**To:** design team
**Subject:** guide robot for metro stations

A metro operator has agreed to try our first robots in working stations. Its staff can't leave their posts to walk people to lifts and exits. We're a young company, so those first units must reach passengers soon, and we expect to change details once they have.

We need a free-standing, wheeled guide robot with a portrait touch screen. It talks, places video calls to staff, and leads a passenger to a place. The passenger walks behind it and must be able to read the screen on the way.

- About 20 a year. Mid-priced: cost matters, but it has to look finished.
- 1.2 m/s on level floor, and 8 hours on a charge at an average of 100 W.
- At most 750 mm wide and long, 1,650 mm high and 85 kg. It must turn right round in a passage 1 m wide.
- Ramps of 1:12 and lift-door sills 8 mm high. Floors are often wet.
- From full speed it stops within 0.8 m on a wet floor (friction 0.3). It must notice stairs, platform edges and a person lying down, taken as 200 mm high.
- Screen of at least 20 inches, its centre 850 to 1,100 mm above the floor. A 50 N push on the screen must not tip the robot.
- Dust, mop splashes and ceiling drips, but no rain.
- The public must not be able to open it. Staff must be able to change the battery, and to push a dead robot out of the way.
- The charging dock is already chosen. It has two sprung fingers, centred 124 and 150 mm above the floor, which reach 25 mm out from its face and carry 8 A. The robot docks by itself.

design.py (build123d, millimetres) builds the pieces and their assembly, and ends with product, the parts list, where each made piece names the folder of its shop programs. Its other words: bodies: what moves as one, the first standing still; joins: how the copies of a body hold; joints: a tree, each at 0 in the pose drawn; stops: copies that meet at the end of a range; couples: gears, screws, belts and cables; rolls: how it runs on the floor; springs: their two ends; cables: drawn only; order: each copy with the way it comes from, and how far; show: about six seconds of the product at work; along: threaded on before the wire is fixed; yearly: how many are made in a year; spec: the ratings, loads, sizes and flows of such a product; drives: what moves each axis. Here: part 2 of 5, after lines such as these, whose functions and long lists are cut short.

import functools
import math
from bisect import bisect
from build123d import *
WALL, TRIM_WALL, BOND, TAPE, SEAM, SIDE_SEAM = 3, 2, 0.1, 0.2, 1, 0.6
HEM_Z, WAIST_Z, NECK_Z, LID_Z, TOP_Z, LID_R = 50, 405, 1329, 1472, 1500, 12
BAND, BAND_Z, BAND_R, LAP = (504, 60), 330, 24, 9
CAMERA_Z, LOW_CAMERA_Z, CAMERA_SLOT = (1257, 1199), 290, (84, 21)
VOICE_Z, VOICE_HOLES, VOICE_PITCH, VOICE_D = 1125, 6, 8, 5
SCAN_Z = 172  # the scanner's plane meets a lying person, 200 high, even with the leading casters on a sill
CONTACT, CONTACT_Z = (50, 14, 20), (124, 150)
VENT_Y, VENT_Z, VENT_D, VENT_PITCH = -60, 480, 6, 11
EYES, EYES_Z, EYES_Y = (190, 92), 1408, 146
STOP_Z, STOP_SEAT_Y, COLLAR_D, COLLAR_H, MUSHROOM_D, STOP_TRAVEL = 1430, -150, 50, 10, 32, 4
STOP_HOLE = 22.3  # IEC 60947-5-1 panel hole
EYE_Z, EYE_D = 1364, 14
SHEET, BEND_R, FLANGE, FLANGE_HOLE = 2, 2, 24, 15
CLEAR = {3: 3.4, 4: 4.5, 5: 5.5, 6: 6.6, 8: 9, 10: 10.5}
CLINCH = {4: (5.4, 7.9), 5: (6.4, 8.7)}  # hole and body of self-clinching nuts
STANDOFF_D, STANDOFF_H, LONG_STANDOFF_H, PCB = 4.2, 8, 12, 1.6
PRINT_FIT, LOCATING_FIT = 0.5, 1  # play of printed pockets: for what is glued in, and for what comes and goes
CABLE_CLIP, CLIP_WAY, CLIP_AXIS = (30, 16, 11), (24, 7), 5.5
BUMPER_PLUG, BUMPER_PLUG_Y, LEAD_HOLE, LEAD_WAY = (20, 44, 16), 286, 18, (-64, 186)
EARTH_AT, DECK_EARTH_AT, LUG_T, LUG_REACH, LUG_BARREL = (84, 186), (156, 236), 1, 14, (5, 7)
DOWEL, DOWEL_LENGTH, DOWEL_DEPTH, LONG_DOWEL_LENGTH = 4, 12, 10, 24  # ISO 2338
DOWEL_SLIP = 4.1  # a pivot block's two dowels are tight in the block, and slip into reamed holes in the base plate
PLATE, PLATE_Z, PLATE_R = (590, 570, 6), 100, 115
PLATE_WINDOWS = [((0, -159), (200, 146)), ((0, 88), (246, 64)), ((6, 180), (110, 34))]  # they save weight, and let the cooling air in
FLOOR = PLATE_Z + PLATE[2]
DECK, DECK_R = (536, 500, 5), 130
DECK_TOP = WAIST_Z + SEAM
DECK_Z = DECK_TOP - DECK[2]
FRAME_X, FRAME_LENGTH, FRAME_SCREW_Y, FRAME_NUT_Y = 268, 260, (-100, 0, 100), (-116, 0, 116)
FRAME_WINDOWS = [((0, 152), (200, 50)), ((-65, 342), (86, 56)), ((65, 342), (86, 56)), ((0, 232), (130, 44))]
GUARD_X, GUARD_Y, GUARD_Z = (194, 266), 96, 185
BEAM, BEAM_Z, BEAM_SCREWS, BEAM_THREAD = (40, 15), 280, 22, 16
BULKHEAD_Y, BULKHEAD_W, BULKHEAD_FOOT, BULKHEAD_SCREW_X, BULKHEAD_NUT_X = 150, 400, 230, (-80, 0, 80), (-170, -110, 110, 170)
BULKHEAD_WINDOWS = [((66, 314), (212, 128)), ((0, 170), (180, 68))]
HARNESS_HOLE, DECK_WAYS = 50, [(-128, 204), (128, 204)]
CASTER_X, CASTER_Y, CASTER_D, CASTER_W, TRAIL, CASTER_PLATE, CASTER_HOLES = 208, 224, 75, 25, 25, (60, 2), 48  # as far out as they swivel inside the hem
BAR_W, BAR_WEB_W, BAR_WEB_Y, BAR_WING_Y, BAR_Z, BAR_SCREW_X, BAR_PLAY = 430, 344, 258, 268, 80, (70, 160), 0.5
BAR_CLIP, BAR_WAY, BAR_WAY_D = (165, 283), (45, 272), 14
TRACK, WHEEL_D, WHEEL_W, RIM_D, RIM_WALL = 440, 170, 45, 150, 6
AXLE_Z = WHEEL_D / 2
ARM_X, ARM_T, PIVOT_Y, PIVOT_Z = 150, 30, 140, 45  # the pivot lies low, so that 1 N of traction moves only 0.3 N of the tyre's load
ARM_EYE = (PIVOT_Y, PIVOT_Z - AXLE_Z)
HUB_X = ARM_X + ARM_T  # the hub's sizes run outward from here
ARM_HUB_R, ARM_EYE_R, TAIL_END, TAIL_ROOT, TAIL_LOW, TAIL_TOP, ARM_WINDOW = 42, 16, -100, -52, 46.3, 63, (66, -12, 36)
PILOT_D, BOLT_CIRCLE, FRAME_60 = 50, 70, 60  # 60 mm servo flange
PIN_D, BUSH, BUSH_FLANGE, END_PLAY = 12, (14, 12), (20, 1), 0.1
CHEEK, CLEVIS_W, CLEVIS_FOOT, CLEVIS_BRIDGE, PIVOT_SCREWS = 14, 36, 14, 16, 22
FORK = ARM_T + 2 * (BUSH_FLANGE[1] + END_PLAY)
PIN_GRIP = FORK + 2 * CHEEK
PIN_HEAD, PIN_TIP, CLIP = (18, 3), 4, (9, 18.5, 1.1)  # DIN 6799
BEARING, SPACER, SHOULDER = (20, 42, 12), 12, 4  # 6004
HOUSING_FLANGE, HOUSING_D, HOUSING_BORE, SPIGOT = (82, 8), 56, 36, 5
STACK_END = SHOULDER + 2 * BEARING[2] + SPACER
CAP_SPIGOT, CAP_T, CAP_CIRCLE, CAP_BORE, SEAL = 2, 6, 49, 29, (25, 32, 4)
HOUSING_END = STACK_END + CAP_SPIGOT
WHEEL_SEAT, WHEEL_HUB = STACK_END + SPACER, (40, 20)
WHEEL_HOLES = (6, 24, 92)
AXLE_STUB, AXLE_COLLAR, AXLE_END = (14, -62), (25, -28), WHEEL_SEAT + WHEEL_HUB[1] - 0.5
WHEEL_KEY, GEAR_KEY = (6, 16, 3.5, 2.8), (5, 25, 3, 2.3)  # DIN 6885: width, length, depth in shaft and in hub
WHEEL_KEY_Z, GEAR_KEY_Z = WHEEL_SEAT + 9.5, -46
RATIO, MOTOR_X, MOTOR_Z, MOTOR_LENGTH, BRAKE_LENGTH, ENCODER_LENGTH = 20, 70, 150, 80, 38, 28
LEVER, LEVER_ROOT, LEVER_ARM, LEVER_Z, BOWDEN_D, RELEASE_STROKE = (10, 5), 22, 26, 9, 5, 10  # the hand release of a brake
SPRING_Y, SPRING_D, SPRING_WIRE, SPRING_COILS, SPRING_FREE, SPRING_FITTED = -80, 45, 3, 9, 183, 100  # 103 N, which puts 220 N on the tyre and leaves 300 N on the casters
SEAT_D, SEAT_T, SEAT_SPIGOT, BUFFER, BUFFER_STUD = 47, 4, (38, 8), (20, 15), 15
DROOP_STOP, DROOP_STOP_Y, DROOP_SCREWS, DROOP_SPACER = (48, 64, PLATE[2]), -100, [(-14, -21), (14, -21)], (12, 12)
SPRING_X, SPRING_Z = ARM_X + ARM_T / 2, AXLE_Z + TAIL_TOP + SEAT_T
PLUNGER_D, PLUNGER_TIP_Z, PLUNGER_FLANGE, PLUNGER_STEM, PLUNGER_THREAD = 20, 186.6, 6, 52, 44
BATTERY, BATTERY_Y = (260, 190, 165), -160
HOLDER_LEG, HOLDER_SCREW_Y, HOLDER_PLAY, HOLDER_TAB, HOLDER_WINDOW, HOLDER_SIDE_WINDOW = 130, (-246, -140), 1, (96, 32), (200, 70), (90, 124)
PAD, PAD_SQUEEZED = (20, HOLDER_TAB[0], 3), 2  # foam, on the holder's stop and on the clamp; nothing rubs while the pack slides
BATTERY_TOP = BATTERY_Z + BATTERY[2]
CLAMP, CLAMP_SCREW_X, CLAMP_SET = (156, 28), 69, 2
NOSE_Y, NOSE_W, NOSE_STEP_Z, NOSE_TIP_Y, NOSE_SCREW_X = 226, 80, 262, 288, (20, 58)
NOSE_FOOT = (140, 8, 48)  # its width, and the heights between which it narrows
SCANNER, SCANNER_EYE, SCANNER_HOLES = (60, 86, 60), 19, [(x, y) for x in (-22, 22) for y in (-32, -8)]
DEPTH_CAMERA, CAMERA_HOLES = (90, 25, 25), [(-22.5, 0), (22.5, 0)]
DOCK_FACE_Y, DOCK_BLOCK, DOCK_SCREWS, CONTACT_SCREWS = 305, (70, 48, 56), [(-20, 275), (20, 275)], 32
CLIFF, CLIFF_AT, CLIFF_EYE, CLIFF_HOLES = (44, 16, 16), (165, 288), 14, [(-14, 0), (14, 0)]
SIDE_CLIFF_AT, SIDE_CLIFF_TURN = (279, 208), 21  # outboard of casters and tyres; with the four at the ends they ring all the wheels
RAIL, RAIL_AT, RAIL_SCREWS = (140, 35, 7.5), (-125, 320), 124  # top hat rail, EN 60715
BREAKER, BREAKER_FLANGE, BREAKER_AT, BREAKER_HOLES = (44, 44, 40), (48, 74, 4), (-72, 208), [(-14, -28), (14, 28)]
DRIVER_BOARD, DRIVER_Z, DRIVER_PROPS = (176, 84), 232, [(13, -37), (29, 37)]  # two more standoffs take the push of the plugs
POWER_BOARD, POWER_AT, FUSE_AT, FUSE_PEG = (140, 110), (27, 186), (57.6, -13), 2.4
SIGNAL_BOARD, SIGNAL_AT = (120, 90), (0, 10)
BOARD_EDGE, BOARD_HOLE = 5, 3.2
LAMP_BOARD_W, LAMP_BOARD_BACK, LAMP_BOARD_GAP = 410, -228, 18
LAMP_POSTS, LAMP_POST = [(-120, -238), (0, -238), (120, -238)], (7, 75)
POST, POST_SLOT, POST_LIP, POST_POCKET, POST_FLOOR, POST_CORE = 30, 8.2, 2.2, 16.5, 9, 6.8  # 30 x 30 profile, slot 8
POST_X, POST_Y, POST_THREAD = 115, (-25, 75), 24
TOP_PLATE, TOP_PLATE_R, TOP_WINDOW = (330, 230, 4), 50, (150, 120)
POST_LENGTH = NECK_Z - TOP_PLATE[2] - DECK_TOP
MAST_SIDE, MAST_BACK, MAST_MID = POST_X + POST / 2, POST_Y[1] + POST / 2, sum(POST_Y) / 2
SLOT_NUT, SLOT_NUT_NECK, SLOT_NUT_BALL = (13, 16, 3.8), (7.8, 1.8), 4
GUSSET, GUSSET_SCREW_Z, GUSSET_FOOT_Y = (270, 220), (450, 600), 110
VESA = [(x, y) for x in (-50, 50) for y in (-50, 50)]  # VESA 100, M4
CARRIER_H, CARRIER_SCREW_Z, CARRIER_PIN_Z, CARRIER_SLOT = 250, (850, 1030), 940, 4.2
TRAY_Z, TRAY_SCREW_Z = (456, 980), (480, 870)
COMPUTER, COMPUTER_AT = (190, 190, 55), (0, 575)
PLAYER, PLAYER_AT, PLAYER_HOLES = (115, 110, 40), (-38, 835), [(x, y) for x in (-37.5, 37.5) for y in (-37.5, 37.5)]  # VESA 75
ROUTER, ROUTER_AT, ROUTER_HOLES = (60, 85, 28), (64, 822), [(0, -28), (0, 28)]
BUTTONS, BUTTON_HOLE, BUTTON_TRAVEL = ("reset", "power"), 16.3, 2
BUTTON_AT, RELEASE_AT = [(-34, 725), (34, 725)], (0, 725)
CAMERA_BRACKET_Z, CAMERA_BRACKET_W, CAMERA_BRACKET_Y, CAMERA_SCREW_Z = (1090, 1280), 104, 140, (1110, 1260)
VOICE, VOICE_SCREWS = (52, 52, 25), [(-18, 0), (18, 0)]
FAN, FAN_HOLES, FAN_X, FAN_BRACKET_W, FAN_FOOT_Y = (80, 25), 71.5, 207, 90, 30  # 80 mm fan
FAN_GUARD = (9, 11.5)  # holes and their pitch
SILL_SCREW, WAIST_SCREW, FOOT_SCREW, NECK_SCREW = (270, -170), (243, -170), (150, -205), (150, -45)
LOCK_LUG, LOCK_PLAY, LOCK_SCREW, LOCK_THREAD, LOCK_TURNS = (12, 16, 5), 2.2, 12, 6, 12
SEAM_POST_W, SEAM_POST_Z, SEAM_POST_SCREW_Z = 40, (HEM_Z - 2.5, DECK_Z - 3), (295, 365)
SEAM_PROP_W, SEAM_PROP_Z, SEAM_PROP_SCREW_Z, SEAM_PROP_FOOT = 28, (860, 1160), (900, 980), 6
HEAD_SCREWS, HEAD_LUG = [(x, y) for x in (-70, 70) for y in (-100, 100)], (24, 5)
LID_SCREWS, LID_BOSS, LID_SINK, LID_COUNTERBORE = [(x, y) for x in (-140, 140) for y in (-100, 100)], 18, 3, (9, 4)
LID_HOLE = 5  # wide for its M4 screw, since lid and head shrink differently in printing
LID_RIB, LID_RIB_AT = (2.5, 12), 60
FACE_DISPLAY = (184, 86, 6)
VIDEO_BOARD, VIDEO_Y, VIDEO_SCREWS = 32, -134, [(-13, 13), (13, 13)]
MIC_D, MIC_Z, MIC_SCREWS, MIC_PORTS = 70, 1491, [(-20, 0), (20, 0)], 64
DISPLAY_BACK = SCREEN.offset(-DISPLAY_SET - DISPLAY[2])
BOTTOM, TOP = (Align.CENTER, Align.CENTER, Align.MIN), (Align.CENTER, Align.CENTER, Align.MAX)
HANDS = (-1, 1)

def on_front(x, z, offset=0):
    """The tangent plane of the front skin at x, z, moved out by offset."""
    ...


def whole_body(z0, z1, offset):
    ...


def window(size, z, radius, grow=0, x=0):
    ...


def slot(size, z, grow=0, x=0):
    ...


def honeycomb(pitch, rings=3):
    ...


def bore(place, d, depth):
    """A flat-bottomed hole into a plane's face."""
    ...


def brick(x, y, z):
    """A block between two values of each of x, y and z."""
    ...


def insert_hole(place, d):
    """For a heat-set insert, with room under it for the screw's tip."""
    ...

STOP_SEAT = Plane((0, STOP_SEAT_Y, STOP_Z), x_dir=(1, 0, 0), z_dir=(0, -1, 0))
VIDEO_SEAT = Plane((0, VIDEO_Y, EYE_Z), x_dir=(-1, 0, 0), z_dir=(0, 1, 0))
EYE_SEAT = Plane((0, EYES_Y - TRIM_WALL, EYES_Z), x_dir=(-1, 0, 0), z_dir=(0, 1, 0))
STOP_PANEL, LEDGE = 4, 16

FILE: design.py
def make_head():
    top = LID_Z - SEAM
    inside = [brick((x - HEAD_LUG[0] / 2, x + HEAD_LUG[0] / 2), (y - math.copysign(12, y), 2 * y), (NECK_Z - 9, NECK_Z + HEAD_LUG[1])) for x, y in HEAD_SCREWS]
    inside += [brick((x - math.copysign(14, x), 2 * x), (y - math.copysign(14, y), 2 * y), (top - LEDGE, top + 9)) for x, y in LID_SCREWS]
    inside += [Solid.make_cylinder(COLLAR_D / 2 + 4, 30, STOP_SEAT.offset(-STOP_PANEL)),
               brick((-VIDEO_BOARD / 2 - 2, VIDEO_BOARD / 2 + 2), (VIDEO_Y, -200), (EYE_Z - 10, EYE_Z + VIDEO_BOARD / 2 + 2)),
               brick((-EYES[0] / 2 - 4, EYES[0] / 2 + 4), (EYE_SEAT.origin.Y - FACE_DISPLAY[2] - 3, 200), (EYES_Z - EYES[1] / 2 - 4, EYES_Z + EYES[1] / 2 + 4))]
    with BuildPart() as part:
        add(whole_body(NECK_Z, top, 0))
        add(whole_body(NECK_Z - 5, top + 5, -WALL).cut(*inside), mode=Mode.SUBTRACT)
        for plane, size, radius in ((EYE_SEAT, (EYES[0] + LOCATING_FIT, EYES[1] + LOCATING_FIT), 8.5),
                                    (EYE_SEAT.offset(-FACE_DISPLAY[2] - 0.2), (FACE_DISPLAY[0] + LOCATING_FIT, FACE_DISPLAY[1] + LOCATING_FIT), 1),
                                    (EYE_SEAT.offset(-12), (FACE_DISPLAY[0] - 20, FACE_DISPLAY[1] - 8), 4)):
            with BuildSketch(plane):
                RectangleRounded(*size, radius)
            extrude(amount=40, mode=Mode.SUBTRACT)
        bore(STOP_SEAT.offset(6), COLLAR_D + LOCATING_FIT, 6)
        bore(STOP_SEAT, STOP_HOLE, STOP_PANEL + 1)
        bore(VIDEO_SEAT, EYE_D + PRINT_FIT, 30)
        for x, y in VIDEO_SCREWS:
            bore(VIDEO_SEAT.shift_origin(VIDEO_SEAT.from_local_coords((x, y, 0))), 1.8, 8)
        for x, y in HEAD_SCREWS:
            bore(Plane((x, y, NECK_Z + HEAD_LUG[1])), CLEAR[4], HEAD_LUG[1])
        for x, y in LID_SCREWS:
            bore(Plane((x, y, top)), LID_BOSS + LOCATING_FIT, LID_SINK)
            insert_hole(Plane((x, y, top - LID_SINK)), 4)
    return part.part


def make_lid():
    foot = LID_Z - SEAM - LID_SINK
    with BuildPart(mode=Mode.PRIVATE) as room:
        add(whole_body(LID_Z - 5, TOP_Z - WALL, -WALL))
        fillet(room.faces().sort_by(Axis.Z)[-1].edges(), LID_R - WALL)
        with BuildSketch(Plane.XY.offset(TOP_Z - WALL - LID_RIB[1])):
            with PolarLocations(LID_RIB_AT, 4):
                Rectangle(LID_RIB[0], 400)
        extrude(amount=LID_RIB[1] + 1, mode=Mode.SUBTRACT)  # ribs
    with BuildPart() as part:
        add(whole_body(LID_Z, TOP_Z, 0))
        fillet(part.faces().sort_by(Axis.Z)[-1].edges(), LID_R)
        add(room.part, mode=Mode.SUBTRACT)
        with Locations(*[(x, y, foot) for x, y in LID_SCREWS]):
            Cylinder(LID_BOSS / 2, TOP_Z - 1 - foot, align=BOTTOM)
        with Locations(*[(x, y, TOP_Z) for x, y in LID_SCREWS]):
            CounterBoreHole(LID_HOLE / 2, LID_COUNTERBORE[0] / 2, LID_COUNTERBORE[1], TOP_Z - foot)
        with Locations(*[(x, y, MIC_Z) for x, y in MIC_SCREWS]):
            Cylinder(3.5, TOP_Z - 1 - MIC_Z, align=BOTTOM)
            Cylinder(0.9, 6.5, align=BOTTOM, mode=Mode.SUBTRACT)
        with Locations((0, 0, TOP_Z)), PolarLocations(MIC_PORTS / 2, 4, 45):
            Hole(1.25, WALL + 1)  # microphone ports
    return part.part


def make_eye_panel():
    with BuildPart() as part:
        with BuildSketch():
            RectangleRounded(*EYES, 8)
        extrude(amount=TRIM_WALL)
    return part.part


COLLAR_FLOOR, COLLAR_BORE = 2, 42


def make_stop_collar():
    with BuildPart() as part:
        Cylinder(COLLAR_D / 2, COLLAR_H, align=BOTTOM)
        with Locations((0, 0, COLLAR_H)):
            CounterBoreHole(STOP_HOLE / 2, COLLAR_BORE / 2, COLLAR_H - COLLAR_FLOOR)
        chamfer(part.faces().sort_by(Axis.Z)[-1].edges(), 1)
    return part.part


# ---------------------------------------------------------------- chassis
def grid(dx, dy):
    return [(i * dx / 2, j * dy / 2) for i in HANDS for j in HANDS]


def both(points):
    """Points and their mirror images across the centre plane."""
    return [(hand * x, y) for hand in HANDS for x, y in points]


def quartered(x, y):
    return grid(2 * abs(x), 2 * abs(y))


def about(centre, points):
    return [(centre[0] + x, centre[1] + y) for x, y in points]


def board_holes(size):
    return grid(size[0] - 2 * BOARD_EDGE, size[1] - 2 * BOARD_EDGE)


def punch(points, d):
    """Round holes in the open sketch."""
    add([Face(Wire.make_circle(d / 2, Plane((x, y, 0)))) for x, y in points], mode=Mode.SUBTRACT)


def windows(places):
    """Rounded outlines, from the middle and the size of each."""
    return [window(size, y, 15, x=x) for (x, y), size in places]


def drill(plane, points, d, depth=SHEET):
    """Round holes from a plane, along its z."""
    add([Solid.make_cylinder(d / 2, depth, plane.shift_origin(plane.from_local_coords((x, y, 0)))) for x, y in points], mode=Mode.SUBTRACT)


def fold(plane, points, width):
    """A bent strip of sheet. points run along its right-hand face in the plane; the width lies evenly on both sides."""
    line = [Vector(p) for p in points]
    lefts = [Vector(0, 0, 1).cross((b - a).normalized()) for a, b in zip(line, line[1:])]
    other = [p + (m + n) * (SHEET / (1 + m.dot(n))) for p, m, n in zip(line, lefts[:1] + lefts, lefts + lefts[-1:])]
    face = Face(Wire.make_polygon(line + other[::-1]))
    for p, q, m, n in zip(line[1:], other[1:], lefts, lefts[1:]):
        for corner, outer in ((p, m.cross(n).Z > 0), (q, m.cross(n).Z < 0)):
            face = face.fillet_2d(BEND_R + SHEET * outer, [face.vertices().sort_by_distance(corner)[0]])
    return Solid.extrude(plane.offset(-width / 2) * face, plane.z_dir * width)


CASTER_AXES = quartered(CASTER_X, CASTER_Y)
CASTER_SCREWS = [p for axis in CASTER_AXES for p in about(axis, grid(CASTER_HOLES, CASTER_HOLES))]
CHEEK_X = [SPRING_X + hand * (FORK + CHEEK) / 2 for hand in HANDS]
PIVOT_BLOCK_SCREWS = both([(x, PIVOT_Y + hand * PIVOT_SCREWS / 2) for x in CHEEK_X for hand in HANDS])
PIVOT_DOWELS = both([(x, PIVOT_Y) for x in CHEEK_X])
GUARD_SCREWS = quartered(sum(GUARD_X) / 2, GUARD_Y + FLANGE_HOLE)
FRAME_SCREWS = both([(FRAME_X + FLANGE_HOLE, y) for y in FRAME_SCREW_Y])
FRAME_NUTS = both([(FRAME_X + SHEET - FLANGE_HOLE, y) for y in FRAME_NUT_Y])
BULKHEAD_SCREWS = [(x, BULKHEAD_Y + SHEET - FLANGE_HOLE) for x in BULKHEAD_SCREW_X]
BULKHEAD_NUTS = [(x, BULKHEAD_Y + FLANGE_HOLE) for x in BULKHEAD_NUT_X]
HOLDER_X, BATTERY_FRONT, BATTERY_BACK = BATTERY[0] / 2 + HOLDER_PLAY, BATTERY_Y - BATTERY[1] / 2, BATTERY_Y + BATTERY[1] / 2
HOLDER_SCREWS = both([(HOLDER_X + FLANGE_HOLE, y) for y in HOLDER_SCREW_Y])
CLAMP_Y, BACKSTOP_Y = BATTERY_FRONT - PAD_SQUEEZED, BATTERY_BACK + PAD_SQUEEZED
CLAMP_SCREWS = both([(CLAMP_SCREW_X, CLAMP_Y - FLANGE_HOLE)])
NOSE_SCREWS = both([(x, NOSE_Y - FLANGE_HOLE) for x in NOSE_SCREW_X])
BAR_SCREWS = both([(x, BAR_WEB_Y - FLANGE_HOLE) for x in BAR_SCREW_X])
DROOP_STOP_SCREWS = both(about((SPRING_X, DROOP_STOP_Y), DROOP_SCREWS))
CLIFF_SCREWS = both(about(CLIFF_AT, CLIFF_HOLES))
SIDE_CLIFF_WAY = Vector(0, 1).rotate(Axis.Z, SIDE_CLIFF_TURN)
SIDE_CLIFF_SCREWS = [p for along, _ in CLIFF_HOLES for p in quartered(*tuple(Vector(SIDE_CLIFF_AT) + SIDE_CLIFF_WAY * along)[:2])]
POST_AXES = both([(POST_X, y) for y in POST_Y])
GUSSET_SCREWS = both([(MAST_SIDE + FLANGE_HOLE, MAST_MID + hand * GUSSET_FOOT_Y) for hand in HANDS])
FAN_FOOT_SCREWS = both([(FAN_X - FLANGE_HOLE, VENT_Y + hand * FAN_FOOT_Y) for hand in HANDS])
DECK_NUTS = GUSSET_SCREWS + FAN_FOOT_SCREWS + both([FOOT_SCREW]) + about(BREAKER_AT, BREAKER_HOLES) + [DECK_EARTH_AT]
DRIVER_HOLES = board_holes(DRIVER_BOARD) + DRIVER_PROPS
RAIL_HOLES = about(RAIL_AT, [(hand * RAIL_SCREWS / 2, 0) for hand in HANDS])


def make_base_plate():
    # One side's opening: a whole drive with its spring comes and goes through it from below
    gear_x, gear_y, wheel_x, wheel_y = MOTOR_X - 38, 42, (TRACK + WHEEL_W) / 2 + 5, AXLE_Z + 7
    x0, hub_x, lever_x = ARM_X - 2, FRAME_X - 2, MOTOR_X - LEVER_ROOT - LEVER_ARM - 9
    tail_x0, tail_x1, tail_y = SPRING_X - SEAT_D / 2 - 2, SPRING_X + SEAT_D / 2 + 2, TAIL_END - 13
    opening = [(gear_x, -gear_y), (tail_x0, -gear_y), (tail_x0, tail_y), (tail_x1, tail_y), (tail_x1, -wheel_y), (wheel_x, -wheel_y), (wheel_x, -26), (hub_x, -26),
               (hub_x, 26), (wheel_x, 26), (wheel_x, wheel_y), (x0, wheel_y), (x0, gear_y), (gear_x, gear_y), (gear_x, 10), (lever_x, 10), (lever_x, -10), (gear_x, -10)]
    with BuildSketch() as well:
        Polygon(*opening, align=None)
        fillet(well.vertices(), 3)
        mirror(about=Plane.YZ)
    with BuildPart() as part:
        with BuildSketch():
            RectangleRounded(*PLATE[:2], PLATE_R)
            add(well.sketch, mode=Mode.SUBTRACT)
            add(windows(PLATE_WINDOWS), mode=Mode.SUBTRACT)
            punch([LEAD_WAY], LEAD_HOLE)
            punch(CASTER_SCREWS + DROOP_STOP_SCREWS, 6)
            punch(FRAME_SCREWS + GUARD_SCREWS + BULKHEAD_SCREWS + HOLDER_SCREWS + CLAMP_SCREWS + NOSE_SCREWS + [EARTH_AT], 5)
            punch([(x, hand * y) for x, y in BAR_SCREWS for hand in HANDS], 5)
            punch(PIVOT_BLOCK_SCREWS, CLEAR[6])
            punch(PIVOT_DOWELS, DOWEL_SLIP)
            punch(SIDE_CLIFF_SCREWS, CLEAR[3])
            punch(quartered(*SILL_SCREW) + DOCK_SCREWS, CLEAR[5])
        extrude(amount=PLATE[2])
    return part.part


def make_mudguard():
    """Keeps what the tyre throws off the driver board."""
    foot = GUARD_Y + FLANGE
    with BuildPart() as part:
        add(fold(Plane.YZ, [(-foot, FLOOR), (-GUARD_Y, FLOOR), (-GUARD_Y, GUARD_Z), (GUARD_Y, GUARD_Z), (GUARD_Y, FLOOR), (foot, FLOOR)], GUARD_X[1] - GUARD_X[0]))
        drill(Plane.XY.offset(FLOOR), [(0, y) for _, y in GUARD_SCREWS[:2]], CLEAR[5])
    return part.part


def make_droop_stop():
    """Hangs on two spacers, and carries the lower buffer under the well; with it and the pivot pin out, the drive drops free."""
    with BuildPart() as part:
        with BuildSketch():
            RectangleRounded(*DROOP_STOP[:2], 6)
            punch([*DROOP_SCREWS, (0, SPRING_Y - DROOP_STOP_Y)], CLEAR[6])
        extrude(amount=DROOP_STOP[2])
    return part.part


def make_bumper_bar():
    """The rear one; the edge of its shelf backs the hem behind the bumper, and two cliff sensors hang under it."""
    half, top = BAR_W / 2, PLATE_Z - SHEET
    tip, apex = (round(-on_front(x, BAR_Z, -WALL - BAR_PLAY).origin.Y, 1) for x in (half + 2, 0))
    with BuildPart() as part:
        add(fold(Plane.YZ, [(BAR_WEB_Y - FLANGE, top), (BAR_WEB_Y - SHEET, top), (BAR_WEB_Y - SHEET, BAR_Z), (apex + 5, BAR_Z)], BAR_W))
        with BuildSketch(Plane.XY.offset(BAR_Z)):
            with BuildLine():
                ThreePointArc((-half, tip), (0, apex), (half, tip))
                Polyline((half, tip), (half, apex + 9), (-half, apex + 9), (-half, tip))
            make_face()
        extrude(amount=SHEET, mode=Mode.SUBTRACT)
        add([brick((hand * BAR_WEB_W / 2, hand * BAR_W), (0, BAR_WING_Y), (BAR_Z, PLATE_Z)) for hand in HANDS], mode=Mode.SUBTRACT)  # room for the casters
        drill(Plane.XY.offset(BAR_Z), CLIFF_SCREWS, CLEAR[3])
        drill(Plane.XY.offset(BAR_Z), both([BAR_WAY]), BAR_WAY_D)
        drill(Plane.XY.offset(top), BAR_SCREWS, CLEAR[5])
        drill(Plane.XY.offset(top), [(x, -y) for x, y in HOLDER_SCREWS[::2]], 8)  # room for the tips of the battery holder's screws
        drill(Plane.XY.offset(BAR_Z), DOCK_SCREWS, 12)  # a key reaches the dock's screws through these
    return part.part


def make_deck():
    with BuildPart() as part:
        with BuildSketch():
            RectangleRounded(*DECK[:2], DECK_R)
            with Locations((0, -135)):
                RectangleRounded(220, 130, 25, mode=Mode.SUBTRACT)  # cooling air passes here
            punch(DECK_WAYS, HARNESS_HOLE)
            punch(POST_AXES, CLEAR[8])
            punch(FRAME_NUTS + BULKHEAD_NUTS + quartered(*WAIST_SCREW), CLEAR[5])
            punch(DECK_NUTS, CLINCH[5][0])
            punch(LAMP_POSTS, CLEAR[4])
            punch(about(SIGNAL_AT, board_holes(SIGNAL_BOARD)) + about(POWER_AT, board_holes(POWER_BOARD)), STANDOFF_D)
        extrude(amount=DECK[2])
    return part.part


BEAM_END_SCREWS = [(y + hand * BEAM_SCREWS / 2, BEAM_Z + BEAM[1] / 2) for y in (SPRING_Y, -SPRING_Y) for hand in HANDS]


def make_side_frame():
    """The right one as it stands; the left one is the same, turned half round."""
    with BuildPart() as part:
        add(fold(Plane.XZ, [(FRAME_X + SHEET - FLANGE, DECK_Z - SHEET), (FRAME_X, DECK_Z - SHEET), (FRAME_X, FLOOR), (FRAME_X + FLANGE, FLOOR)], FRAME_LENGTH))
        with BuildSketch(Plane.YZ.offset(FRAME_X + SHEET)):
            with Locations((SPRING_Y, DECK_Z), (-SPRING_Y, DECK_Z)):
                RectangleRounded(BEAM[0] + 4, 30, 4)  # the cross beams come down through these
            add(windows(FRAME_WINDOWS))
        extrude(amount=-FLANGE, mode=Mode.SUBTRACT)
        drill(Plane.YZ.offset(FRAME_X), [(0, z) for z in SEAM_POST_SCREW_Z], CLEAR[5])
        drill(Plane.XY.offset(FLOOR), FRAME_SCREWS[3:], CLEAR[5])
        drill(Plane.XY.offset(DECK_Z - SHEET), FRAME_NUTS[3:], CLINCH[5][0])
        drill(Plane.YZ.offset(FRAME_X), BEAM_END_SCREWS, CLEAR[6])
        drill(Plane.YZ.offset(FRAME_X), [(-x, DRIVER_Z + y) for x, y in DRIVER_HOLES], STANDOFF_D)
    return part.part


def make_cross_beam():
    with BuildPart() as part:
        Box(2 * FRAME_X, *BEAM, align=BOTTOM)
        drill(Plane.XY, both([(SPRING_X, 0)]), CLEAR[10], BEAM[1])
        for hand in HANDS:
            drill(Plane((hand * FRAME_X, 0, BEAM[1] / 2), x_dir=(0, 1, 0), z_dir=(-hand, 0, 0)), both([(BEAM_SCREWS / 2, 0)]), 6, BEAM_THREAD)
    return part.part


def make_bulkhead():
    web = Plane.XZ.offset(-BULKHEAD_Y - SHEET)
    with BuildPart() as part:
        add(fold(Plane.YZ, [(BULKHEAD_Y + SHEET - FLANGE, FLOOR), (BULKHEAD_Y + SHEET, FLOOR), (BULKHEAD_Y + SHEET, DECK_Z - SHEET), (BULKHEAD_Y + FLANGE, DECK_Z - SHEET)], BULKHEAD_W))
        with BuildSketch(web):
            Polygon((BULKHEAD_FOOT / 2, FLOOR), (BULKHEAD_W / 2, FLOOR), (BULKHEAD_W / 2, FLOOR + 110), (BULKHEAD_FOOT / 2, FLOOR + 25), align=None)
            mirror(about=Plane.YZ)
            add(windows(BULKHEAD_WINDOWS))
        extrude(amount=FLANGE, mode=Mode.SUBTRACT)
        drill(Plane.XY.offset(FLOOR), BULKHEAD_SCREWS, CLEAR[5])
        drill(Plane.XY.offset(DECK_Z - SHEET), BULKHEAD_NUTS, CLINCH[5][0])
        drill(web, RAIL_HOLES, CLINCH[4][0])
    return part.part


def make_battery_holder():
    """A tunnel over the battery, with a stop at its far end."""
    top, foot_x = BATTERY_TOP + HOLDER_PLAY, HOLDER_X + FLANGE
    with BuildPart() as part:
        add(fold(Plane.XZ.offset(-BATTERY_FRONT - HOLDER_LEG / 2), [(-foot_x, FLOOR), (-HOLDER_X, FLOOR), (-HOLDER_X, top), (HOLDER_X, top), (HOLDER_X, FLOOR), (foot_x, FLOOR)], HOLDER_LEG))
        add(fold(Plane.YZ, [(BATTERY_FRONT + HOLDER_LEG, top), (BACKSTOP_Y, top), (BACKSTOP_Y, top - HOLDER_TAB[1])], HOLDER_TAB[0]))
        with BuildSketch(Plane.XY.offset(top)):
            with Locations((0, BATTERY_FRONT + HOLDER_LEG / 2)):
                RectangleRounded(*HOLDER_WINDOW, 20)
        extrude(amount=SHEET, mode=Mode.SUBTRACT)
        with BuildSketch(Plane.YZ):
            with Locations((BATTERY_FRONT + HOLDER_LEG / 2, (FLOOR + top) / 2)):
                RectangleRounded(*HOLDER_SIDE_WINDOW, 20)
        extrude(amount=foot_x, both=True, mode=Mode.SUBTRACT)
        drill(Plane.XY.offset(FLOOR), HOLDER_SCREWS, CLEAR[5])
    return part.part


def make_battery_clamp():
    with BuildPart() as part:
        add(fold(Plane.YZ, [(CLAMP_Y - FLANGE, FLOOR), (CLAMP_Y, FLOOR), (CLAMP_Y, FLOOR + CLAMP[1])], CLAMP[0]))
        with BuildSketch(Plane.XY.offset(FLOOR)):
            with Locations(*CLAMP_SCREWS):
                SlotCenterToCenter(2 * CLAMP_SET, CLEAR[5], rotation=90)  # it is pushed up to the pack, whatever its length
        extrude(amount=SHEET, mode=Mode.SUBTRACT)
    return part.part


def make_nose_bracket():
    """Carries the laser scanner and the low depth camera."""
    with BuildPart() as part:
        add(fold(Plane.YZ, [(NOSE_Y - FLANGE, FLOOR), (NOSE_Y, FLOOR), (NOSE_Y, NOSE_STEP_Z), (NOSE_TIP_Y, NOSE_STEP_Z), (NOSE_TIP_Y, LOW_CAMERA_Z + 14)], NOSE_FOOT[0]))
        with BuildSketch(Plane.XZ):
            Polygon((NOSE_FOOT[0] / 2, FLOOR + NOSE_FOOT[1]), (NOSE_FOOT[0] / 2, WAIST_Z), (NOSE_W / 2, WAIST_Z), (NOSE_W / 2, FLOOR + NOSE_FOOT[2]), align=None)
            mirror(about=Plane.YZ)
        extrude(amount=-400, mode=Mode.SUBTRACT)
        drill(Plane.XY.offset(FLOOR), NOSE_SCREWS, CLEAR[5])
        drill(Plane.XZ.offset(-NOSE_Y), about((0, SCAN_Z + SCANNER_EYE), [(x, -y) for x, y in SCANNER_HOLES]), CLEAR[3])
        drill(Plane.XZ.offset(-NOSE_TIP_Y), about((0, LOW_CAMERA_Z), CAMERA_HOLES), CLEAR[3])
    return part.part


DOCK_WALL, DOCK_POCKET, DOCK_FOOT, TERMINAL_SLOT = 6, 4, 11, 10
CONTACT_FIXINGS, CONTACT_TERMINALS = [(x, z) for x in (-CONTACT_SCREWS / 2, 0) for z in CONTACT_Z], [(CONTACT_SCREWS / 2, z) for z in CONTACT_Z]


def make_dock_block():
    """Insulates the two charging contacts from the chassis."""
    front = DOCK_FACE_Y + DOCK_POCKET
    with BuildPart() as part:
        with BuildSketch(Plane.YZ):
            Polygon((front - DOCK_BLOCK[1], FLOOR), (front, FLOOR), (front, FLOOR + DOCK_BLOCK[2]), (DOCK_FACE_Y - DOCK_WALL, FLOOR + DOCK_BLOCK[2]),
                    (DOCK_FACE_Y - DOCK_WALL, FLOOR + DOCK_FOOT), (front - DOCK_BLOCK[1], FLOOR + DOCK_FOOT), align=None)
        extrude(amount=DOCK_BLOCK[0] / 2, both=True)
        with BuildSketch(Plane.XZ.offset(-front)):
            add([slot(CONTACT, z, 0.25) for z in CONTACT_Z])
        extrude(amount=DOCK_POCKET, mode=Mode.SUBTRACT)
        drill(Plane.XZ.offset(-DOCK_FACE_Y), CONTACT_FIXINGS, CLEAR[4], DOCK_WALL)
        with BuildSketch(Plane.XZ.offset(-DOCK_FACE_Y)):
            for x, z in CONTACT_TERMINALS:
                SlotCenterPoint((DOCK_BLOCK[0] / 2, z), (x, z), TERMINAL_SLOT)  # a lug lies flat on the brass, and its barrel leaves by the side
        extrude(amount=DOCK_WALL, mode=Mode.SUBTRACT)
        drill(Plane.XY.offset(FLOOR), DOCK_SCREWS, 6, DOCK_FOOT)
    return part.part


CONTACT_THREAD, CONTACT_HOLES = 10, [(k * CONTACT_SCREWS / 2, 0) for k in (-1, 0, 1)]


def make_dock_contact():
    with BuildPart() as part:
        with BuildSketch():
            SlotOverall(*CONTACT[:2])
        extrude(amount=CONTACT[2])
        drill(Plane.XY, CONTACT_HOLES, 4, CONTACT_THREAD)
    return part.part


# ---------------------------------------------------------------- drive and suspension
BOLT_HOLES = grid(BOLT_CIRCLE / math.sqrt(2), BOLT_CIRCLE / math.sqrt(2))
CAP_HOLES = [(CAP_CIRCLE / 2 * math.cos(k * math.pi / 2), CAP_CIRCLE / 2 * math.sin(k * math.pi / 2)) for k in range(4)]
CAP_THREAD, AXLE_THREAD, PIVOT_THREAD, LEAD_IN = 9, 22, 15, 0.5


def step(d, z0, z1, mode=Mode.ADD):
    """A round step on the z axis."""
    add(Solid.make_cylinder(d / 2, z1 - z0, Plane.XY.offset(z0)), mode=mode)


def rims(part, *corners):
    """The round edges on the z axis at each (diameter, z)."""
    return [e for e in part.edges().filter_by(GeomType.CIRCLE) for d, z in corners if abs(e.radius - d / 2) < 0.1 and (e.arc_center - Vector(0, 0, z)).length < 0.01]


def tangent(point, centre, radius, side):
    """Where a line from point touches a circle."""
    way = Vector(point) - Vector(centre)
    return Vector(centre) + way.normalized().rotate(Axis.Z, side * math.degrees(math.acos(radius / way.length))) * radius


def make_swing_arm():
    """x runs from the axle toward the pivot, y up."""
    eye, hump, root_corner = Vector(ARM_EYE), (-20, TAIL_TOP), (TAIL_ROOT, TAIL_LOW)
    belly = eye.normalized().rotate(Axis.Z, -math.degrees(math.acos((ARM_HUB_R - ARM_EYE_R) / eye.length)))
    over, heel = tangent(hump, eye, ARM_EYE_R, -1), tangent(root_corner, (0, 0), ARM_HUB_R, 1)
    with BuildPart() as part:
        with BuildSketch() as outline:
            with BuildLine():
                Polyline(over, hump, (TAIL_END, TAIL_TOP), (TAIL_END, TAIL_LOW), root_corner, heel)
                ThreePointArc(heel, Vector(-1, -1).normalized() * ARM_HUB_R, belly * ARM_HUB_R)
                Line(belly * ARM_HUB_R, eye + belly * ARM_EYE_R)
                ThreePointArc(eye + belly * ARM_EYE_R, eye + (ARM_EYE_R, 0), over)
            make_face()
            for corner, radius in ((root_corner, 10), (hump, 30), ((TAIL_END, TAIL_TOP), 2), ((TAIL_END, TAIL_LOW), 2)):
                fillet(outline.vertices().sort_by_distance(corner)[0], radius)
            punch([(0, 0)], PILOT_D)
            punch([ARM_EYE], BUSH[0])
            punch([ARM_WINDOW[:2]], ARM_WINDOW[2])
            punch(BOLT_HOLES, CLEAR[5])
        extrude(amount=ARM_T)
        chamfer(part.edges().filter_by(GeomType.CIRCLE).filter_by(lambda e: round(2 * e.radius, 2) in (PILOT_D, BUSH[0])), LEAD_IN)
        drill(Plane((SPRING_Y, TAIL_TOP, ARM_T / 2), z_dir=(0, -1, 0)), [(0, 0)], 6, TAIL_TOP - TAIL_LOW)
    return part.part


CLEVIS_TOP, FORK_LEAD_IN, DRILL_POINT = PLATE_Z - PIVOT_Z, 1, 0.3
CLEVIS_SCREWS, CLEVIS_CHEEKS = grid(PIVOT_SCREWS, FORK + CHEEK), [(0, hand * (FORK + CHEEK) / 2) for hand in HANDS]


def make_pivot_block():
    """A clevis in one piece, so that both bores are reamed in line. The pin runs along z; y is up."""
    with BuildPart() as part:
        with BuildSketch() as outline:
            with Locations((0, (CLEVIS_TOP - CLEVIS_FOOT) / 2)):
                Rectangle(CLEVIS_W, CLEVIS_TOP + CLEVIS_FOOT)
            fillet(outline.vertices().group_by(Axis.Y)[0], 8)
            punch([(0, 0)], PIN_D)
        extrude(amount=PIN_GRIP / 2, both=True)
        chamfer(rims(part, (PIN_D, -PIN_GRIP / 2), (PIN_D, PIN_GRIP / 2)), LEAD_IN)
        with BuildSketch(Plane.ZY):
            Polygon((0, -CLEVIS_FOOT), (FORK / 2 + FORK_LEAD_IN, -CLEVIS_FOOT), (FORK / 2, FORK_LEAD_IN - CLEVIS_FOOT),
                    (FORK / 2, CLEVIS_TOP - CLEVIS_BRIDGE), (0, CLEVIS_TOP - CLEVIS_BRIDGE), align=None)
            mirror(about=Plane.YZ)
        extrude(amount=CLEVIS_W, both=True, mode=Mode.SUBTRACT)
        drill(Plane.XZ.offset(-CLEVIS_TOP), CLEVIS_SCREWS, 6, PIVOT_THREAD)
        drill(Plane.XZ.offset(-CLEVIS_TOP), CLEVIS_CHEEKS, DOWEL, DOWEL_DEPTH)
        with Locations(Plane.XZ.offset(DOWEL_DEPTH - CLEVIS_TOP)), Locations(*CLEVIS_CHEEKS):
            Cone(DOWEL / 2, 0, DRILL_POINT * DOWEL, align=BOTTOM, mode=Mode.SUBTRACT)
        drill(Plane.XZ, CLEVIS_CHEEKS, 5, CLEVIS_FOOT)
    return part.part


PIN_SHANK, CLIP_GROOVE = PIN_D - 0.04, CLIP[2] + 0.05


def make_pivot_pin():
    end = -PIN_GRIP - 0.1 - CLIP_GROOVE - PIN_TIP
    with BuildPart() as part:
        step(PIN_HEAD[0], 0, PIN_HEAD[1])
        step(PIN_SHANK, -PIN_GRIP - 0.1, 0)
        step(CLIP[0], end + PIN_TIP, end + PIN_TIP + CLIP_GROOVE)
        step(PIN_SHANK, end, end + PIN_TIP)
        chamfer(rims(part, (PIN_SHANK, end)), 1)
        chamfer(rims(part, (PIN_HEAD[0], PIN_HEAD[1])), LEAD_IN)
    return part.part

def make_bearing_housing():
    with BuildPart() as part:
        step(PILOT_D - 0.04, -SPIGOT, 0)
        step(HOUSING_FLANGE[0], 0, HOUSING_FLANGE[1])
        step(HOUSING_D, HOUSING_FLANGE[1], HOUSING_END)
        step(HOUSING_BORE, -SPIGOT, SHOULDER, Mode.SUBTRACT)
        step(BEARING[1], SHOULDER, HOUSING_END, Mode.SUBTRACT)
        chamfer(rims(part, (PILOT_D, -SPIGOT), (BEARING[1], HOUSING_END), (HOUSING_FLANGE[0], 0), HOUSING_FLANGE), LEAD_IN)
        drill(Plane.XY, BOLT_HOLES, CLEAR[5], HOUSING_FLANGE[1])
        drill(Plane.XY.offset(HOUSING_END - CAP_THREAD), CAP_HOLES, 3, CAP_THREAD)
    return part.part


def make_bearing_cap():
    with BuildPart() as part:
        step(BEARING[1] - 0.05, -CAP_SPIGOT, 0)
        step(HOUSING_D, 0, CAP_T)
        step(CAP_BORE, -CAP_SPIGOT, CAP_T, Mode.SUBTRACT)
        step(SEAL[1], CAP_T - SEAL[2], CAP_T, Mode.SUBTRACT)
        chamfer(rims(part, (BEARING[1], -CAP_SPIGOT), (SEAL[1], CAP_T), (HOUSING_D, CAP_T)), LEAD_IN)
        drill(Plane.XY, CAP_HOLES, CLEAR[3], CAP_T)
    return part.part


def ring(outside, inside, length, lead_in=0.3):
    with BuildPart() as part:
        step(outside, 0, length)
        step(inside, 0, length, Mode.SUBTRACT)
        if lead_in:
            chamfer(part.edges().filter_by(GeomType.CIRCLE), lead_in)
    return part.part


def make_outer_spacer():
    return ring(BEARING[1] - 0.1, HOUSING_BORE, SPACER)


def make_inner_spacer():
    """One lies between the bearings; the seal runs on the other."""
    return ring(SEAL[0], BEARING[0] + 0.1, SPACER)


def key_plane(d, key, z):
    """The floor of a keyseat, on the +x side of the axle."""
    return Plane((d / 2 - key[2], 0, z), x_dir=(0, 0, 1), z_dir=(1, 0, 0))


KEYSEATS = [(key_plane(BEARING[0], WHEEL_KEY, WHEEL_KEY_Z), WHEEL_KEY), (key_plane(AXLE_STUB[0], GEAR_KEY, GEAR_KEY_Z), GEAR_KEY)]
STUB_FIT, BEARING_FIT = AXLE_STUB[0] + 0.01, BEARING[0] + 0.01  # ground to k5


def make_axle():
    with BuildPart() as part:
        step(STUB_FIT, AXLE_STUB[1], AXLE_COLLAR[1])
        step(AXLE_COLLAR[0], AXLE_COLLAR[1], SHOULDER)
        step(BEARING_FIT, SHOULDER, STACK_END)
        step(BEARING[0] - 0.02, STACK_END, AXLE_END)
        chamfer(rims(part, AXLE_STUB, AXLE_COLLAR, (BEARING[0], AXLE_END)), LEAD_IN)
        step(8, AXLE_END - AXLE_THREAD, AXLE_END, Mode.SUBTRACT)
        for plane, key in KEYSEATS:
            with BuildSketch(plane):
                SlotOverall(key[1], key[0])
            extrude(amount=key[0], mode=Mode.SUBTRACT)
    return part.part


RIM_IN, RIM_OUT = (TRACK - WHEEL_W) / 2 - HUB_X, (TRACK + WHEEL_W) / 2 - HUB_X
RIM_HOLES = [(WHEEL_HOLES[2] / 2 * math.cos(2 * math.pi * k / WHEEL_HOLES[0]), WHEEL_HOLES[2] / 2 * math.sin(2 * math.pi * k / WHEEL_HOLES[0])) for k in range(WHEEL_HOLES[0])]


def make_wheel_rim():
    """Dished over the bearing housing, so that the tyre's middle lies close to the outer bearing."""
    end, inside = WHEEL_SEAT + WHEEL_HUB[1], RIM_D - 2 * RIM_WALL
    with BuildPart() as part:
        step(RIM_D, RIM_IN, RIM_OUT)
        step(WHEEL_HUB[0], RIM_OUT, end)
        step(inside, RIM_IN, WHEEL_SEAT, Mode.SUBTRACT)
        step(BEARING[0], WHEEL_SEAT, end, Mode.SUBTRACT)
        chamfer(rims(part, (RIM_D, RIM_IN), (RIM_D, RIM_OUT), (inside, RIM_IN), (WHEEL_HUB[0], end), (BEARING[0], WHEEL_SEAT)), LEAD_IN)
        drill(Plane.XY.offset(WHEEL_SEAT), RIM_HOLES, WHEEL_HOLES[1], RIM_OUT - WHEEL_SEAT)
        add(brick((0, BEARING[0] / 2 + WHEEL_KEY[3]), (-WHEEL_KEY[0] / 2, WHEEL_KEY[0] / 2), (WHEEL_SEAT, end)), mode=Mode.SUBTRACT)
    return part.part


def make_spring_seat():
    top = SEAT_T + SEAT_SPIGOT[1]
    with BuildPart() as part:
        step(SEAT_D, 0, SEAT_T)
        step(SEAT_SPIGOT[0], SEAT_T, top)
        step(BUFFER[0] + 3, SEAT_T, top, Mode.SUBTRACT)
        step(CLEAR[6], 0, SEAT_T, Mode.SUBTRACT)
        chamfer(rims(part, (SEAT_SPIGOT[0], top)), 1)
    return part.part


def make_spring_plunger():
    """Upper spring seat and bump stop; its two nuts set the preload. z = 0 is the spring's end."""
    tip, top = PLUNGER_TIP_Z - SPRING_Z - SPRING_FITTED, PLUNGER_FLANGE + PLUNGER_STEM
    with BuildPart() as part:
        step(PLUNGER_D, tip, -SEAT_SPIGOT[1])
        step(SEAT_SPIGOT[0], -SEAT_SPIGOT[1], 0)
        step(SEAT_D, 0, PLUNGER_FLANGE)
        step(10, PLUNGER_FLANGE, top)
        chamfer(rims(part, (SEAT_SPIGOT[0], -SEAT_SPIGOT[1]), (10, top)), 1)
        chamfer(rims(part, (PLUNGER_D, tip)), LEAD_IN)
    return part.part


def make_spring():
    return ring(SPRING_D, SPRING_D - 2 * SPRING_WIRE, SPRING_FITTED, 0)


# ---------------------------------------------------------------- mast
def post_outline():
    """Corners of the profile: one T-slot in each face."""
    h, mouth, pocket = POST / 2, POST_SLOT / 2, POST_POCKET / 2
    half = [(h, h - 1), (h, mouth), (h - POST_LIP, mouth), (h - POST_LIP, pocket), (h - POST_FLOOR + pocket - mouth, pocket), (h - POST_FLOOR, mouth)]
    face = [(x, -y) for x, y in half] + half[::-1]
    return [tuple(Vector(p).rotate(Axis.Z, 90 * k))[:2] for k in range(4) for p in face]


def make_post():
    with BuildPart() as part:
        with BuildSketch():
            Polygon(*post_outline(), align=None)
            punch([(0, 0)], POST_CORE)
        extrude(amount=POST_LENGTH)
        step(8, 0, POST_THREAD, Mode.SUBTRACT)
        step(8, POST_LENGTH - POST_THREAD, POST_LENGTH, Mode.SUBTRACT)
        drill(Plane.YZ.offset(-POST / 2), [(0, CARRIER_PIN_Z - DECK_TOP)], DOWEL, POST)
    return part.part


def make_top_plate():
    with BuildPart() as part:
        with BuildSketch():
            RectangleRounded(*TOP_PLATE[:2], TOP_PLATE_R)
            with Locations((0, 10)):
                RectangleRounded(*TOP_WINDOW, 20, mode=Mode.SUBTRACT)
            punch(POST_AXES, CLEAR[8])
            punch(both([NECK_SCREW]), CLEAR[5])
            punch(HEAD_SCREWS, CLINCH[4][0])
        extrude(amount=TOP_PLATE[2])
    return part.part


def make_gusset():
    """The right one, about the mast's middle."""
    half, narrow, top = GUSSET[0] / 2, MAST_BACK - MAST_MID, DECK_TOP + GUSSET[1]
    with BuildPart() as part:
        add(fold(Plane.XZ, [(MAST_SIDE, top), (MAST_SIDE, DECK_TOP), (MAST_SIDE + FLANGE, DECK_TOP)], GUSSET[0]))
        with BuildSketch(Plane.YZ.offset(MAST_SIDE)):
            Polygon((half, DECK_TOP + 25), (half, top), (narrow, top), align=None)
            mirror(about=Plane.YZ)
        extrude(amount=SHEET, mode=Mode.SUBTRACT)
        drill(Plane.YZ.offset(MAST_SIDE), [(y - MAST_MID, z) for y in POST_Y for z in GUSSET_SCREW_Z], CLEAR[5])
        drill(Plane.XY.offset(DECK_TOP), about((0, -MAST_MID), GUSSET_SCREWS[2:]), CLEAR[5])
    return part.part


def make_screen_carrier():
    """A channel whose web leans with the screen and whose sides tie the posts together. It hangs on two dowels while its screws go in."""
    section = Plane(DISPLAY_BACK.origin, x_dir=(1, 0, 0), z_dir=-DISPLAY_BACK.y_dir)
    x, reach = MAST_SIDE + SHEET, -220
    with BuildPart() as part:
        add(fold(section, [(x, reach), (x, 0), (-x, 0), (-x, reach)], CARRIER_H))
        split(bisect_by=Plane.XZ.offset(-MAST_BACK), keep=Keep.TOP)
        drill(DISPLAY_BACK.offset(-SHEET), VESA, CLEAR[4])
        for side in (MAST_SIDE, -MAST_SIDE - SHEET):
            drill(Plane.YZ.offset(side), [(y, z) for y in POST_Y for z in CARRIER_SCREW_Z] + [(POST_Y[0], z) for z in SEAM_PROP_SCREW_Z], CLEAR[5])
            with BuildSketch(Plane.YZ.offset(side)):
                SlotCenterPoint((MAST_BACK, CARRIER_PIN_Z), (POST_Y[1], CARRIER_PIN_Z), CARRIER_SLOT)
                with Locations((MAST_BACK, CARRIER_PIN_Z)):
                    RegularPolygon(CARRIER_SLOT + 2, 4)
            extrude(amount=SHEET, mode=Mode.SUBTRACT)
    return part.part


def make_computer_tray():
    """Drawn in x and the product's z; its two legs stand on the deck."""
    with BuildPart() as part:
        with BuildSketch():
            with Locations((0, (DECK_TOP + TRAY_Z[1]) / 2)):
                RectangleRounded(2 * MAST_SIDE, TRAY_Z[1] - DECK_TOP, 8)
            with Locations((0, DECK_TOP)):
                RectangleRounded(2 * (MAST_SIDE - POST), 2 * (TRAY_Z[0] - DECK_TOP), 8, mode=Mode.SUBTRACT)
            punch(both([(POST_X, z) for z in TRAY_SCREW_Z]), CLEAR[5])
            punch(about(COMPUTER_AT, VESA) + about(PLAYER_AT, PLAYER_HOLES) + about(ROUTER_AT, ROUTER_HOLES), CLEAR[4])
            punch([*BUTTON_AT, RELEASE_AT], BUTTON_HOLE)
        extrude(amount=SHEET)
    return part.part


def make_camera_bracket():
    """Two ears reach up to the top plate, and set its height."""
    x, top = CAMERA_BRACKET_W / 2 - SHEET, CAMERA_BRACKET_Y - SHEET
    with BuildPart() as part:
        add(fold(Plane.XY.offset(sum(CAMERA_BRACKET_Z) / 2), [(-MAST_SIDE, MAST_BACK), (-x, MAST_BACK), (-x, top), (x, top), (x, MAST_BACK), (MAST_SIDE, MAST_BACK)],
                 CAMERA_BRACKET_Z[1] - CAMERA_BRACKET_Z[0]))
        add([brick((hand * (MAST_SIDE - POST), hand * MAST_SIDE), (MAST_BACK, MAST_BACK + SHEET), (CAMERA_BRACKET_Z[1], NECK_Z - TOP_PLATE[2])) for hand in HANDS])
        drill(Plane.XZ.offset(-MAST_BACK - SHEET), both([(POST_X, z) for z in CAMERA_SCREW_Z]), CLEAR[5])
        drill(Plane.XZ.offset(-CAMERA_BRACKET_Y), [p for z in CAMERA_Z for p in about((0, z), CAMERA_HOLES)] + about((0, VOICE_Z), VOICE_SCREWS), CLEAR[3])
    return part.part


def make_fan_bracket():
    """The right one, about the fan's axis."""
    web = Plane.YZ.offset(FAN_X - SHEET)
    with BuildPart() as part:
        add(fold(Plane.XZ, [(FAN_X - FLANGE, DECK_TOP), (FAN_X, DECK_TOP), (FAN_X, VENT_Z + FAN_BRACKET_W / 2)], FAN_BRACKET_W))
        drill(web, about((0, VENT_Z), honeycomb(FAN_GUARD[1])), FAN_GUARD[0])
        drill(web, about((0, VENT_Z), grid(FAN_HOLES, FAN_HOLES)), CLEAR[5])
        drill(Plane.XY.offset(DECK_TOP), about((0, -VENT_Y), FAN_FOOT_SCREWS[2:]), CLEAR[5])
    return part.part


# ---------------------------------------------------------------- circuit boards
def make_board(size, holes=None, pegs=()):
    with BuildPart() as part:
        with BuildSketch():
            RectangleRounded(*size, 3)
            punch(holes or board_holes(size), BOARD_HOLE)
            if pegs:
                punch(pegs, FUSE_PEG)
        extrude(amount=PCB)
    return part.part


def make_driver_board():
    return make_board(DRIVER_BOARD, DRIVER_HOLES)


def make_power_board():
    return make_board(POWER_BOARD, pegs=[FUSE_AT])


def make_signal_board():
    return make_board(SIGNAL_BOARD)


LAMP_HOLE = 4.3


def make_lamp_board():
    """Its front edge follows the light band."""
    half = LAMP_BOARD_W / 2
    tip, apex = (round(on_front(x, BAND_Z).origin.Y + LAMP_BOARD_GAP) for x in (half, 0))
    with BuildPart() as part:
        with BuildSketch():
            with BuildLine():
                Polyline((half, tip), (half, LAMP_BOARD_BACK), (-half, LAMP_BOARD_BACK), (-half, tip))
                ThreePointArc((-half, tip), (0, apex), (half, tip))
            make_face()
            punch(LAMP_POSTS, LAMP_HOLE)
        extrude(amount=PCB)
    return part.part


# ---------------------------------------------------------------- bought parts
HEADS = {("ISO4762", 4): (7, 4), ("ISO4762", 5): (8.5, 5), ("ISO4762", 6): (10, 6), ("ISO4762", 8): (13, 8), ("TAPPING", 2.2): (4.2, 1.8), ("TAPPING", 5): (8, 2),
         ("ISO7380", 3): (5.7, 1.65), ("ISO7380", 4): (7.6, 2.2), ("ISO7380", 5): (9.5, 2.75), ("ISO7380", 6): (10.5, 3.3), ("ISO7380", 8): (14, 4.4)}


def make_screw(standard, d, length):
    across, high = HEADS[standard, d]
    with BuildPart() as part:
        step(across, 0, high)
        fillet(rims(part, (across, high)), high * (0.1 if standard == "ISO4762" else 0.8))
        step(d, -length, 0)
        with BuildSketch(Plane.XY.offset(high)):
            RegularPolygon(d * 0.33, 6, major_radius=False)
        extrude(amount=-high * 0.55, mode=Mode.SUBTRACT)
    return part.part


def make_door_screw():
    """Its shank is waisted under the head, and a retaining washer that runs there keeps it in its lug; the washer is not drawn"""
    with BuildPart() as part:
        add(make_screw("ISO7380", 4, LOCK_SCREW))
        add(make_rod(5, LOCK_THREAD - LOCK_SCREW, 0, 3), mode=Mode.SUBTRACT)
    return part.part


def make_rod(d, z0, z1, hole=0):
    with BuildPart() as part:
        step(d, z0, z1)
        if hole:
            step(hole, z0, z1, Mode.SUBTRACT)
    return part.part


def make_hexagon(across, height, hole):
    with BuildPart() as part:
        with BuildSketch():
            RegularPolygon(across / 2, 6, major_radius=False)
            punch([(0, 0)], hole)
        extrude(amount=height)
    return part.part


def make_lock_nut():
    with BuildPart() as part:
        add(make_hexagon(10, 5.2, 6))
        add(make_rod(9, 5.2, 7, 6))
    return part.part


def make_stepped(hole, *steps):
    """A round part from (diameter, z0, z1) steps."""
    with BuildPart() as part:
        for d, z0, z1 in steps:
            step(d, z0, z1)
        if hole:
            step(hole, min(s[1] for s in steps), max(s[2] for s in steps), Mode.SUBTRACT)
    return part.part


def make_clinch_nut(d):
    return make_stepped(d, (CLINCH[d][0], -0.9, 0), (CLINCH[d][1], 0, 2))


def make_grommet(hole, sheet):
    flange = hole + min(4, hole / 9)
    return make_stepped(hole - 5, (flange, -2, 0), (hole, 0, sheet), (flange, sheet, sheet + 2))


def make_ring_terminal(outside, hole):
    """It lies on z = 0; its barrel points along x."""
    d, length = LUG_BARREL
    with BuildPart() as part:
        with BuildSketch():
            Circle(outside / 2)
            Rectangle(LUG_REACH - length + 1, d - 1, align=(Align.MIN, Align.CENTER))
            punch([(0, 0)], hole)
        extrude(amount=LUG_T)
        add(Solid.make_cylinder(d / 2, length, Plane((LUG_REACH - length, 0, d / 2 + 0.1), z_dir=(1, 0, 0))))
    return part.part


def make_dowel(length):
    with BuildPart() as part:
        step(DOWEL, 0, length)
        chamfer(part.edges().filter_by(GeomType.CIRCLE), 0.4)
    return part.part


def make_cable_clip():
    """It sticks on z = 0, and the cables run along y; its sprung bar is drawn shut"""
    with BuildPart() as part:
        Box(*CABLE_CLIP, align=BOTTOM)
        with BuildSketch(Plane.XZ):
            with Locations((0, CLIP_AXIS)):
                RectangleRounded(*CLIP_WAY, 1)
        extrude(amount=CABLE_CLIP[1], both=True, mode=Mode.SUBTRACT)
    return part.part


def make_block(size):
    with BuildPart() as part:
        Box(*size, align=BOTTOM)
    return part.part


def make_clip():
    with BuildPart() as part:
        with BuildSketch():
            Circle(CLIP[1] / 2)
            punch([(0, 0)], CLIP[0])
            Polygon((0, -CLIP[0] * 0.42), (CLIP[1], -CLIP[0] * 0.42), (CLIP[1], CLIP[0] * 0.42), (0, CLIP[0] * 0.42), align=None, mode=Mode.SUBTRACT)
        extrude(amount=CLIP[2])
    return part.part


def make_key(key):
    with BuildPart() as part:
        with BuildSketch():
            SlotOverall(key[1], key[0])
        extrude(amount=key[0])
    return part.part


def make_slot_nut():
    """z = 0 bears on the lips of the slot; y runs along it. A sprung ball presses on the slot's floor, and keeps the nut where it is put."""
    ball = (0, (SLOT_NUT[1] - SLOT_NUT_BALL) / 2 - 0.5, POST_LIP - POST_FLOOR + SLOT_NUT_BALL / 2)
    with BuildPart() as part:
        Box(*SLOT_NUT, align=TOP)
        chamfer(part.edges().filter_by(Axis.Y).group_by(Axis.Z)[0], 2)
        Box(SLOT_NUT_NECK[0], SLOT_NUT[1], SLOT_NUT_NECK[1], align=BOTTOM)
        with Locations(ball):
            Sphere(SLOT_NUT_BALL / 2)
        step(5, -SLOT_NUT[2], SLOT_NUT_NECK[1], Mode.SUBTRACT)
    return part.part


def make_tyre():
    with BuildPart() as part:
        step(WHEEL_D, RIM_IN, RIM_OUT)
        fillet(part.edges().filter_by(GeomType.CIRCLE), 5)
        step(RIM_D + 0.1, RIM_IN, RIM_OUT, Mode.SUBTRACT)
    return part.part


# The gearbox: z is its output axis, outward from its face, and x points up to the motor.
GEAR_INPUT = Plane((MOTOR_Z - AXLE_Z, 0, MOTOR_X - ARM_X), x_dir=(0, 1, 0), z_dir=(1, 0, 0))
GEAR_OUT_D, GEAR_IN_D, MOTOR_SHAFT, MOTOR_FLANGE, UNIT_THREAD = 25, 24, (14, 30), 8, 14


def bevel_end(d, apex):
    """The pitch cone of a bevel gear whose shaft runs up z from its apex; the teeth are not drawn."""
    add(Solid.make_cone(4, d / 2, d / 2 - 4, Plane.XY.offset(apex + 4.2)))
    return apex + d / 2 + 0.2


def make_gearbox():
    half, neck = FRAME_60 / 2, MOTOR_Z - AXLE_Z
    with BuildPart() as part:
        step(PILOT_D - 0.04, 0, 3)
        step(FRAME_60 - 2, GEAR_INPUT.origin.Z, 0)
        for plane, depth in ((Plane.XY, 18), (GEAR_INPUT, neck + half)):
            with BuildSketch(plane):
                RectangleRounded(FRAME_60, FRAME_60, 4)
            extrude(amount=-depth)
        step(GEAR_OUT_D + 0.2, GEAR_INPUT.origin.Z, 3, Mode.SUBTRACT)
        bore(GEAR_INPUT, GEAR_IN_D + 0.2, neck + GEAR_OUT_D / 2 + 1)
        bore(GEAR_INPUT, PILOT_D, 3.5)
        for plane in (Plane.XY, GEAR_INPUT):
            drill(plane.offset(-UNIT_THREAD), BOLT_HOLES, 5, UNIT_THREAD)
    return part.part


def make_gearbox_output():
    with BuildPart() as part:
        step(GEAR_OUT_D, bevel_end(GEAR_OUT_D, MOTOR_X - ARM_X), 1)
        step(AXLE_STUB[0], -34, 1, Mode.SUBTRACT)
        add(brick((0, AXLE_STUB[0] / 2 + GEAR_KEY[3]), (-GEAR_KEY[0] / 2, GEAR_KEY[0] / 2), (-34, 1)), mode=Mode.SUBTRACT)
    return part.part


def make_gearbox_input():
    with BuildPart() as part:
        step(GEAR_IN_D, bevel_end(GEAR_IN_D, AXLE_Z - MOTOR_Z), -5)
        step(MOTOR_SHAFT[0], -MOTOR_SHAFT[1] - 1, 0, Mode.SUBTRACT)
        add(brick((0, MOTOR_SHAFT[0] / 2 + GEAR_KEY[3]), (-GEAR_KEY[0] / 2, GEAR_KEY[0] / 2), (-MOTOR_SHAFT[1] - 1, 0)), mode=Mode.SUBTRACT)
    return part.part


ROTOR_D, ROTOR_TAIL, SOCKET = 30, 10, 8
BRAKE_Z, ENCODER_Z = MOTOR_LENGTH, MOTOR_LENGTH + BRAKE_LENGTH


def motor_section(z0, z1, socket_z):
    """A length of the motor's body, with a socket on its +y side."""
    with BuildSketch(mode=Mode.PRIVATE) as outline:
        Rectangle(FRAME_60, FRAME_60)
        with Locations(*grid(FRAME_60, FRAME_60)):
            RectangleRounded(23, 23, 5, mode=Mode.SUBTRACT)
    return Solid.extrude(Plane.XY.offset(z0) * outline.face(), (0, 0, z1 - z0)) + brick((-9, 9), (0, FRAME_60 / 2 + SOCKET), (socket_z - 7, socket_z + 7))


SOCKET_Z = {"stator": BRAKE_Z - 15, "brake": BRAKE_Z + BRAKE_LENGTH / 2, "encoder": ENCODER_Z + ENCODER_LENGTH / 2}
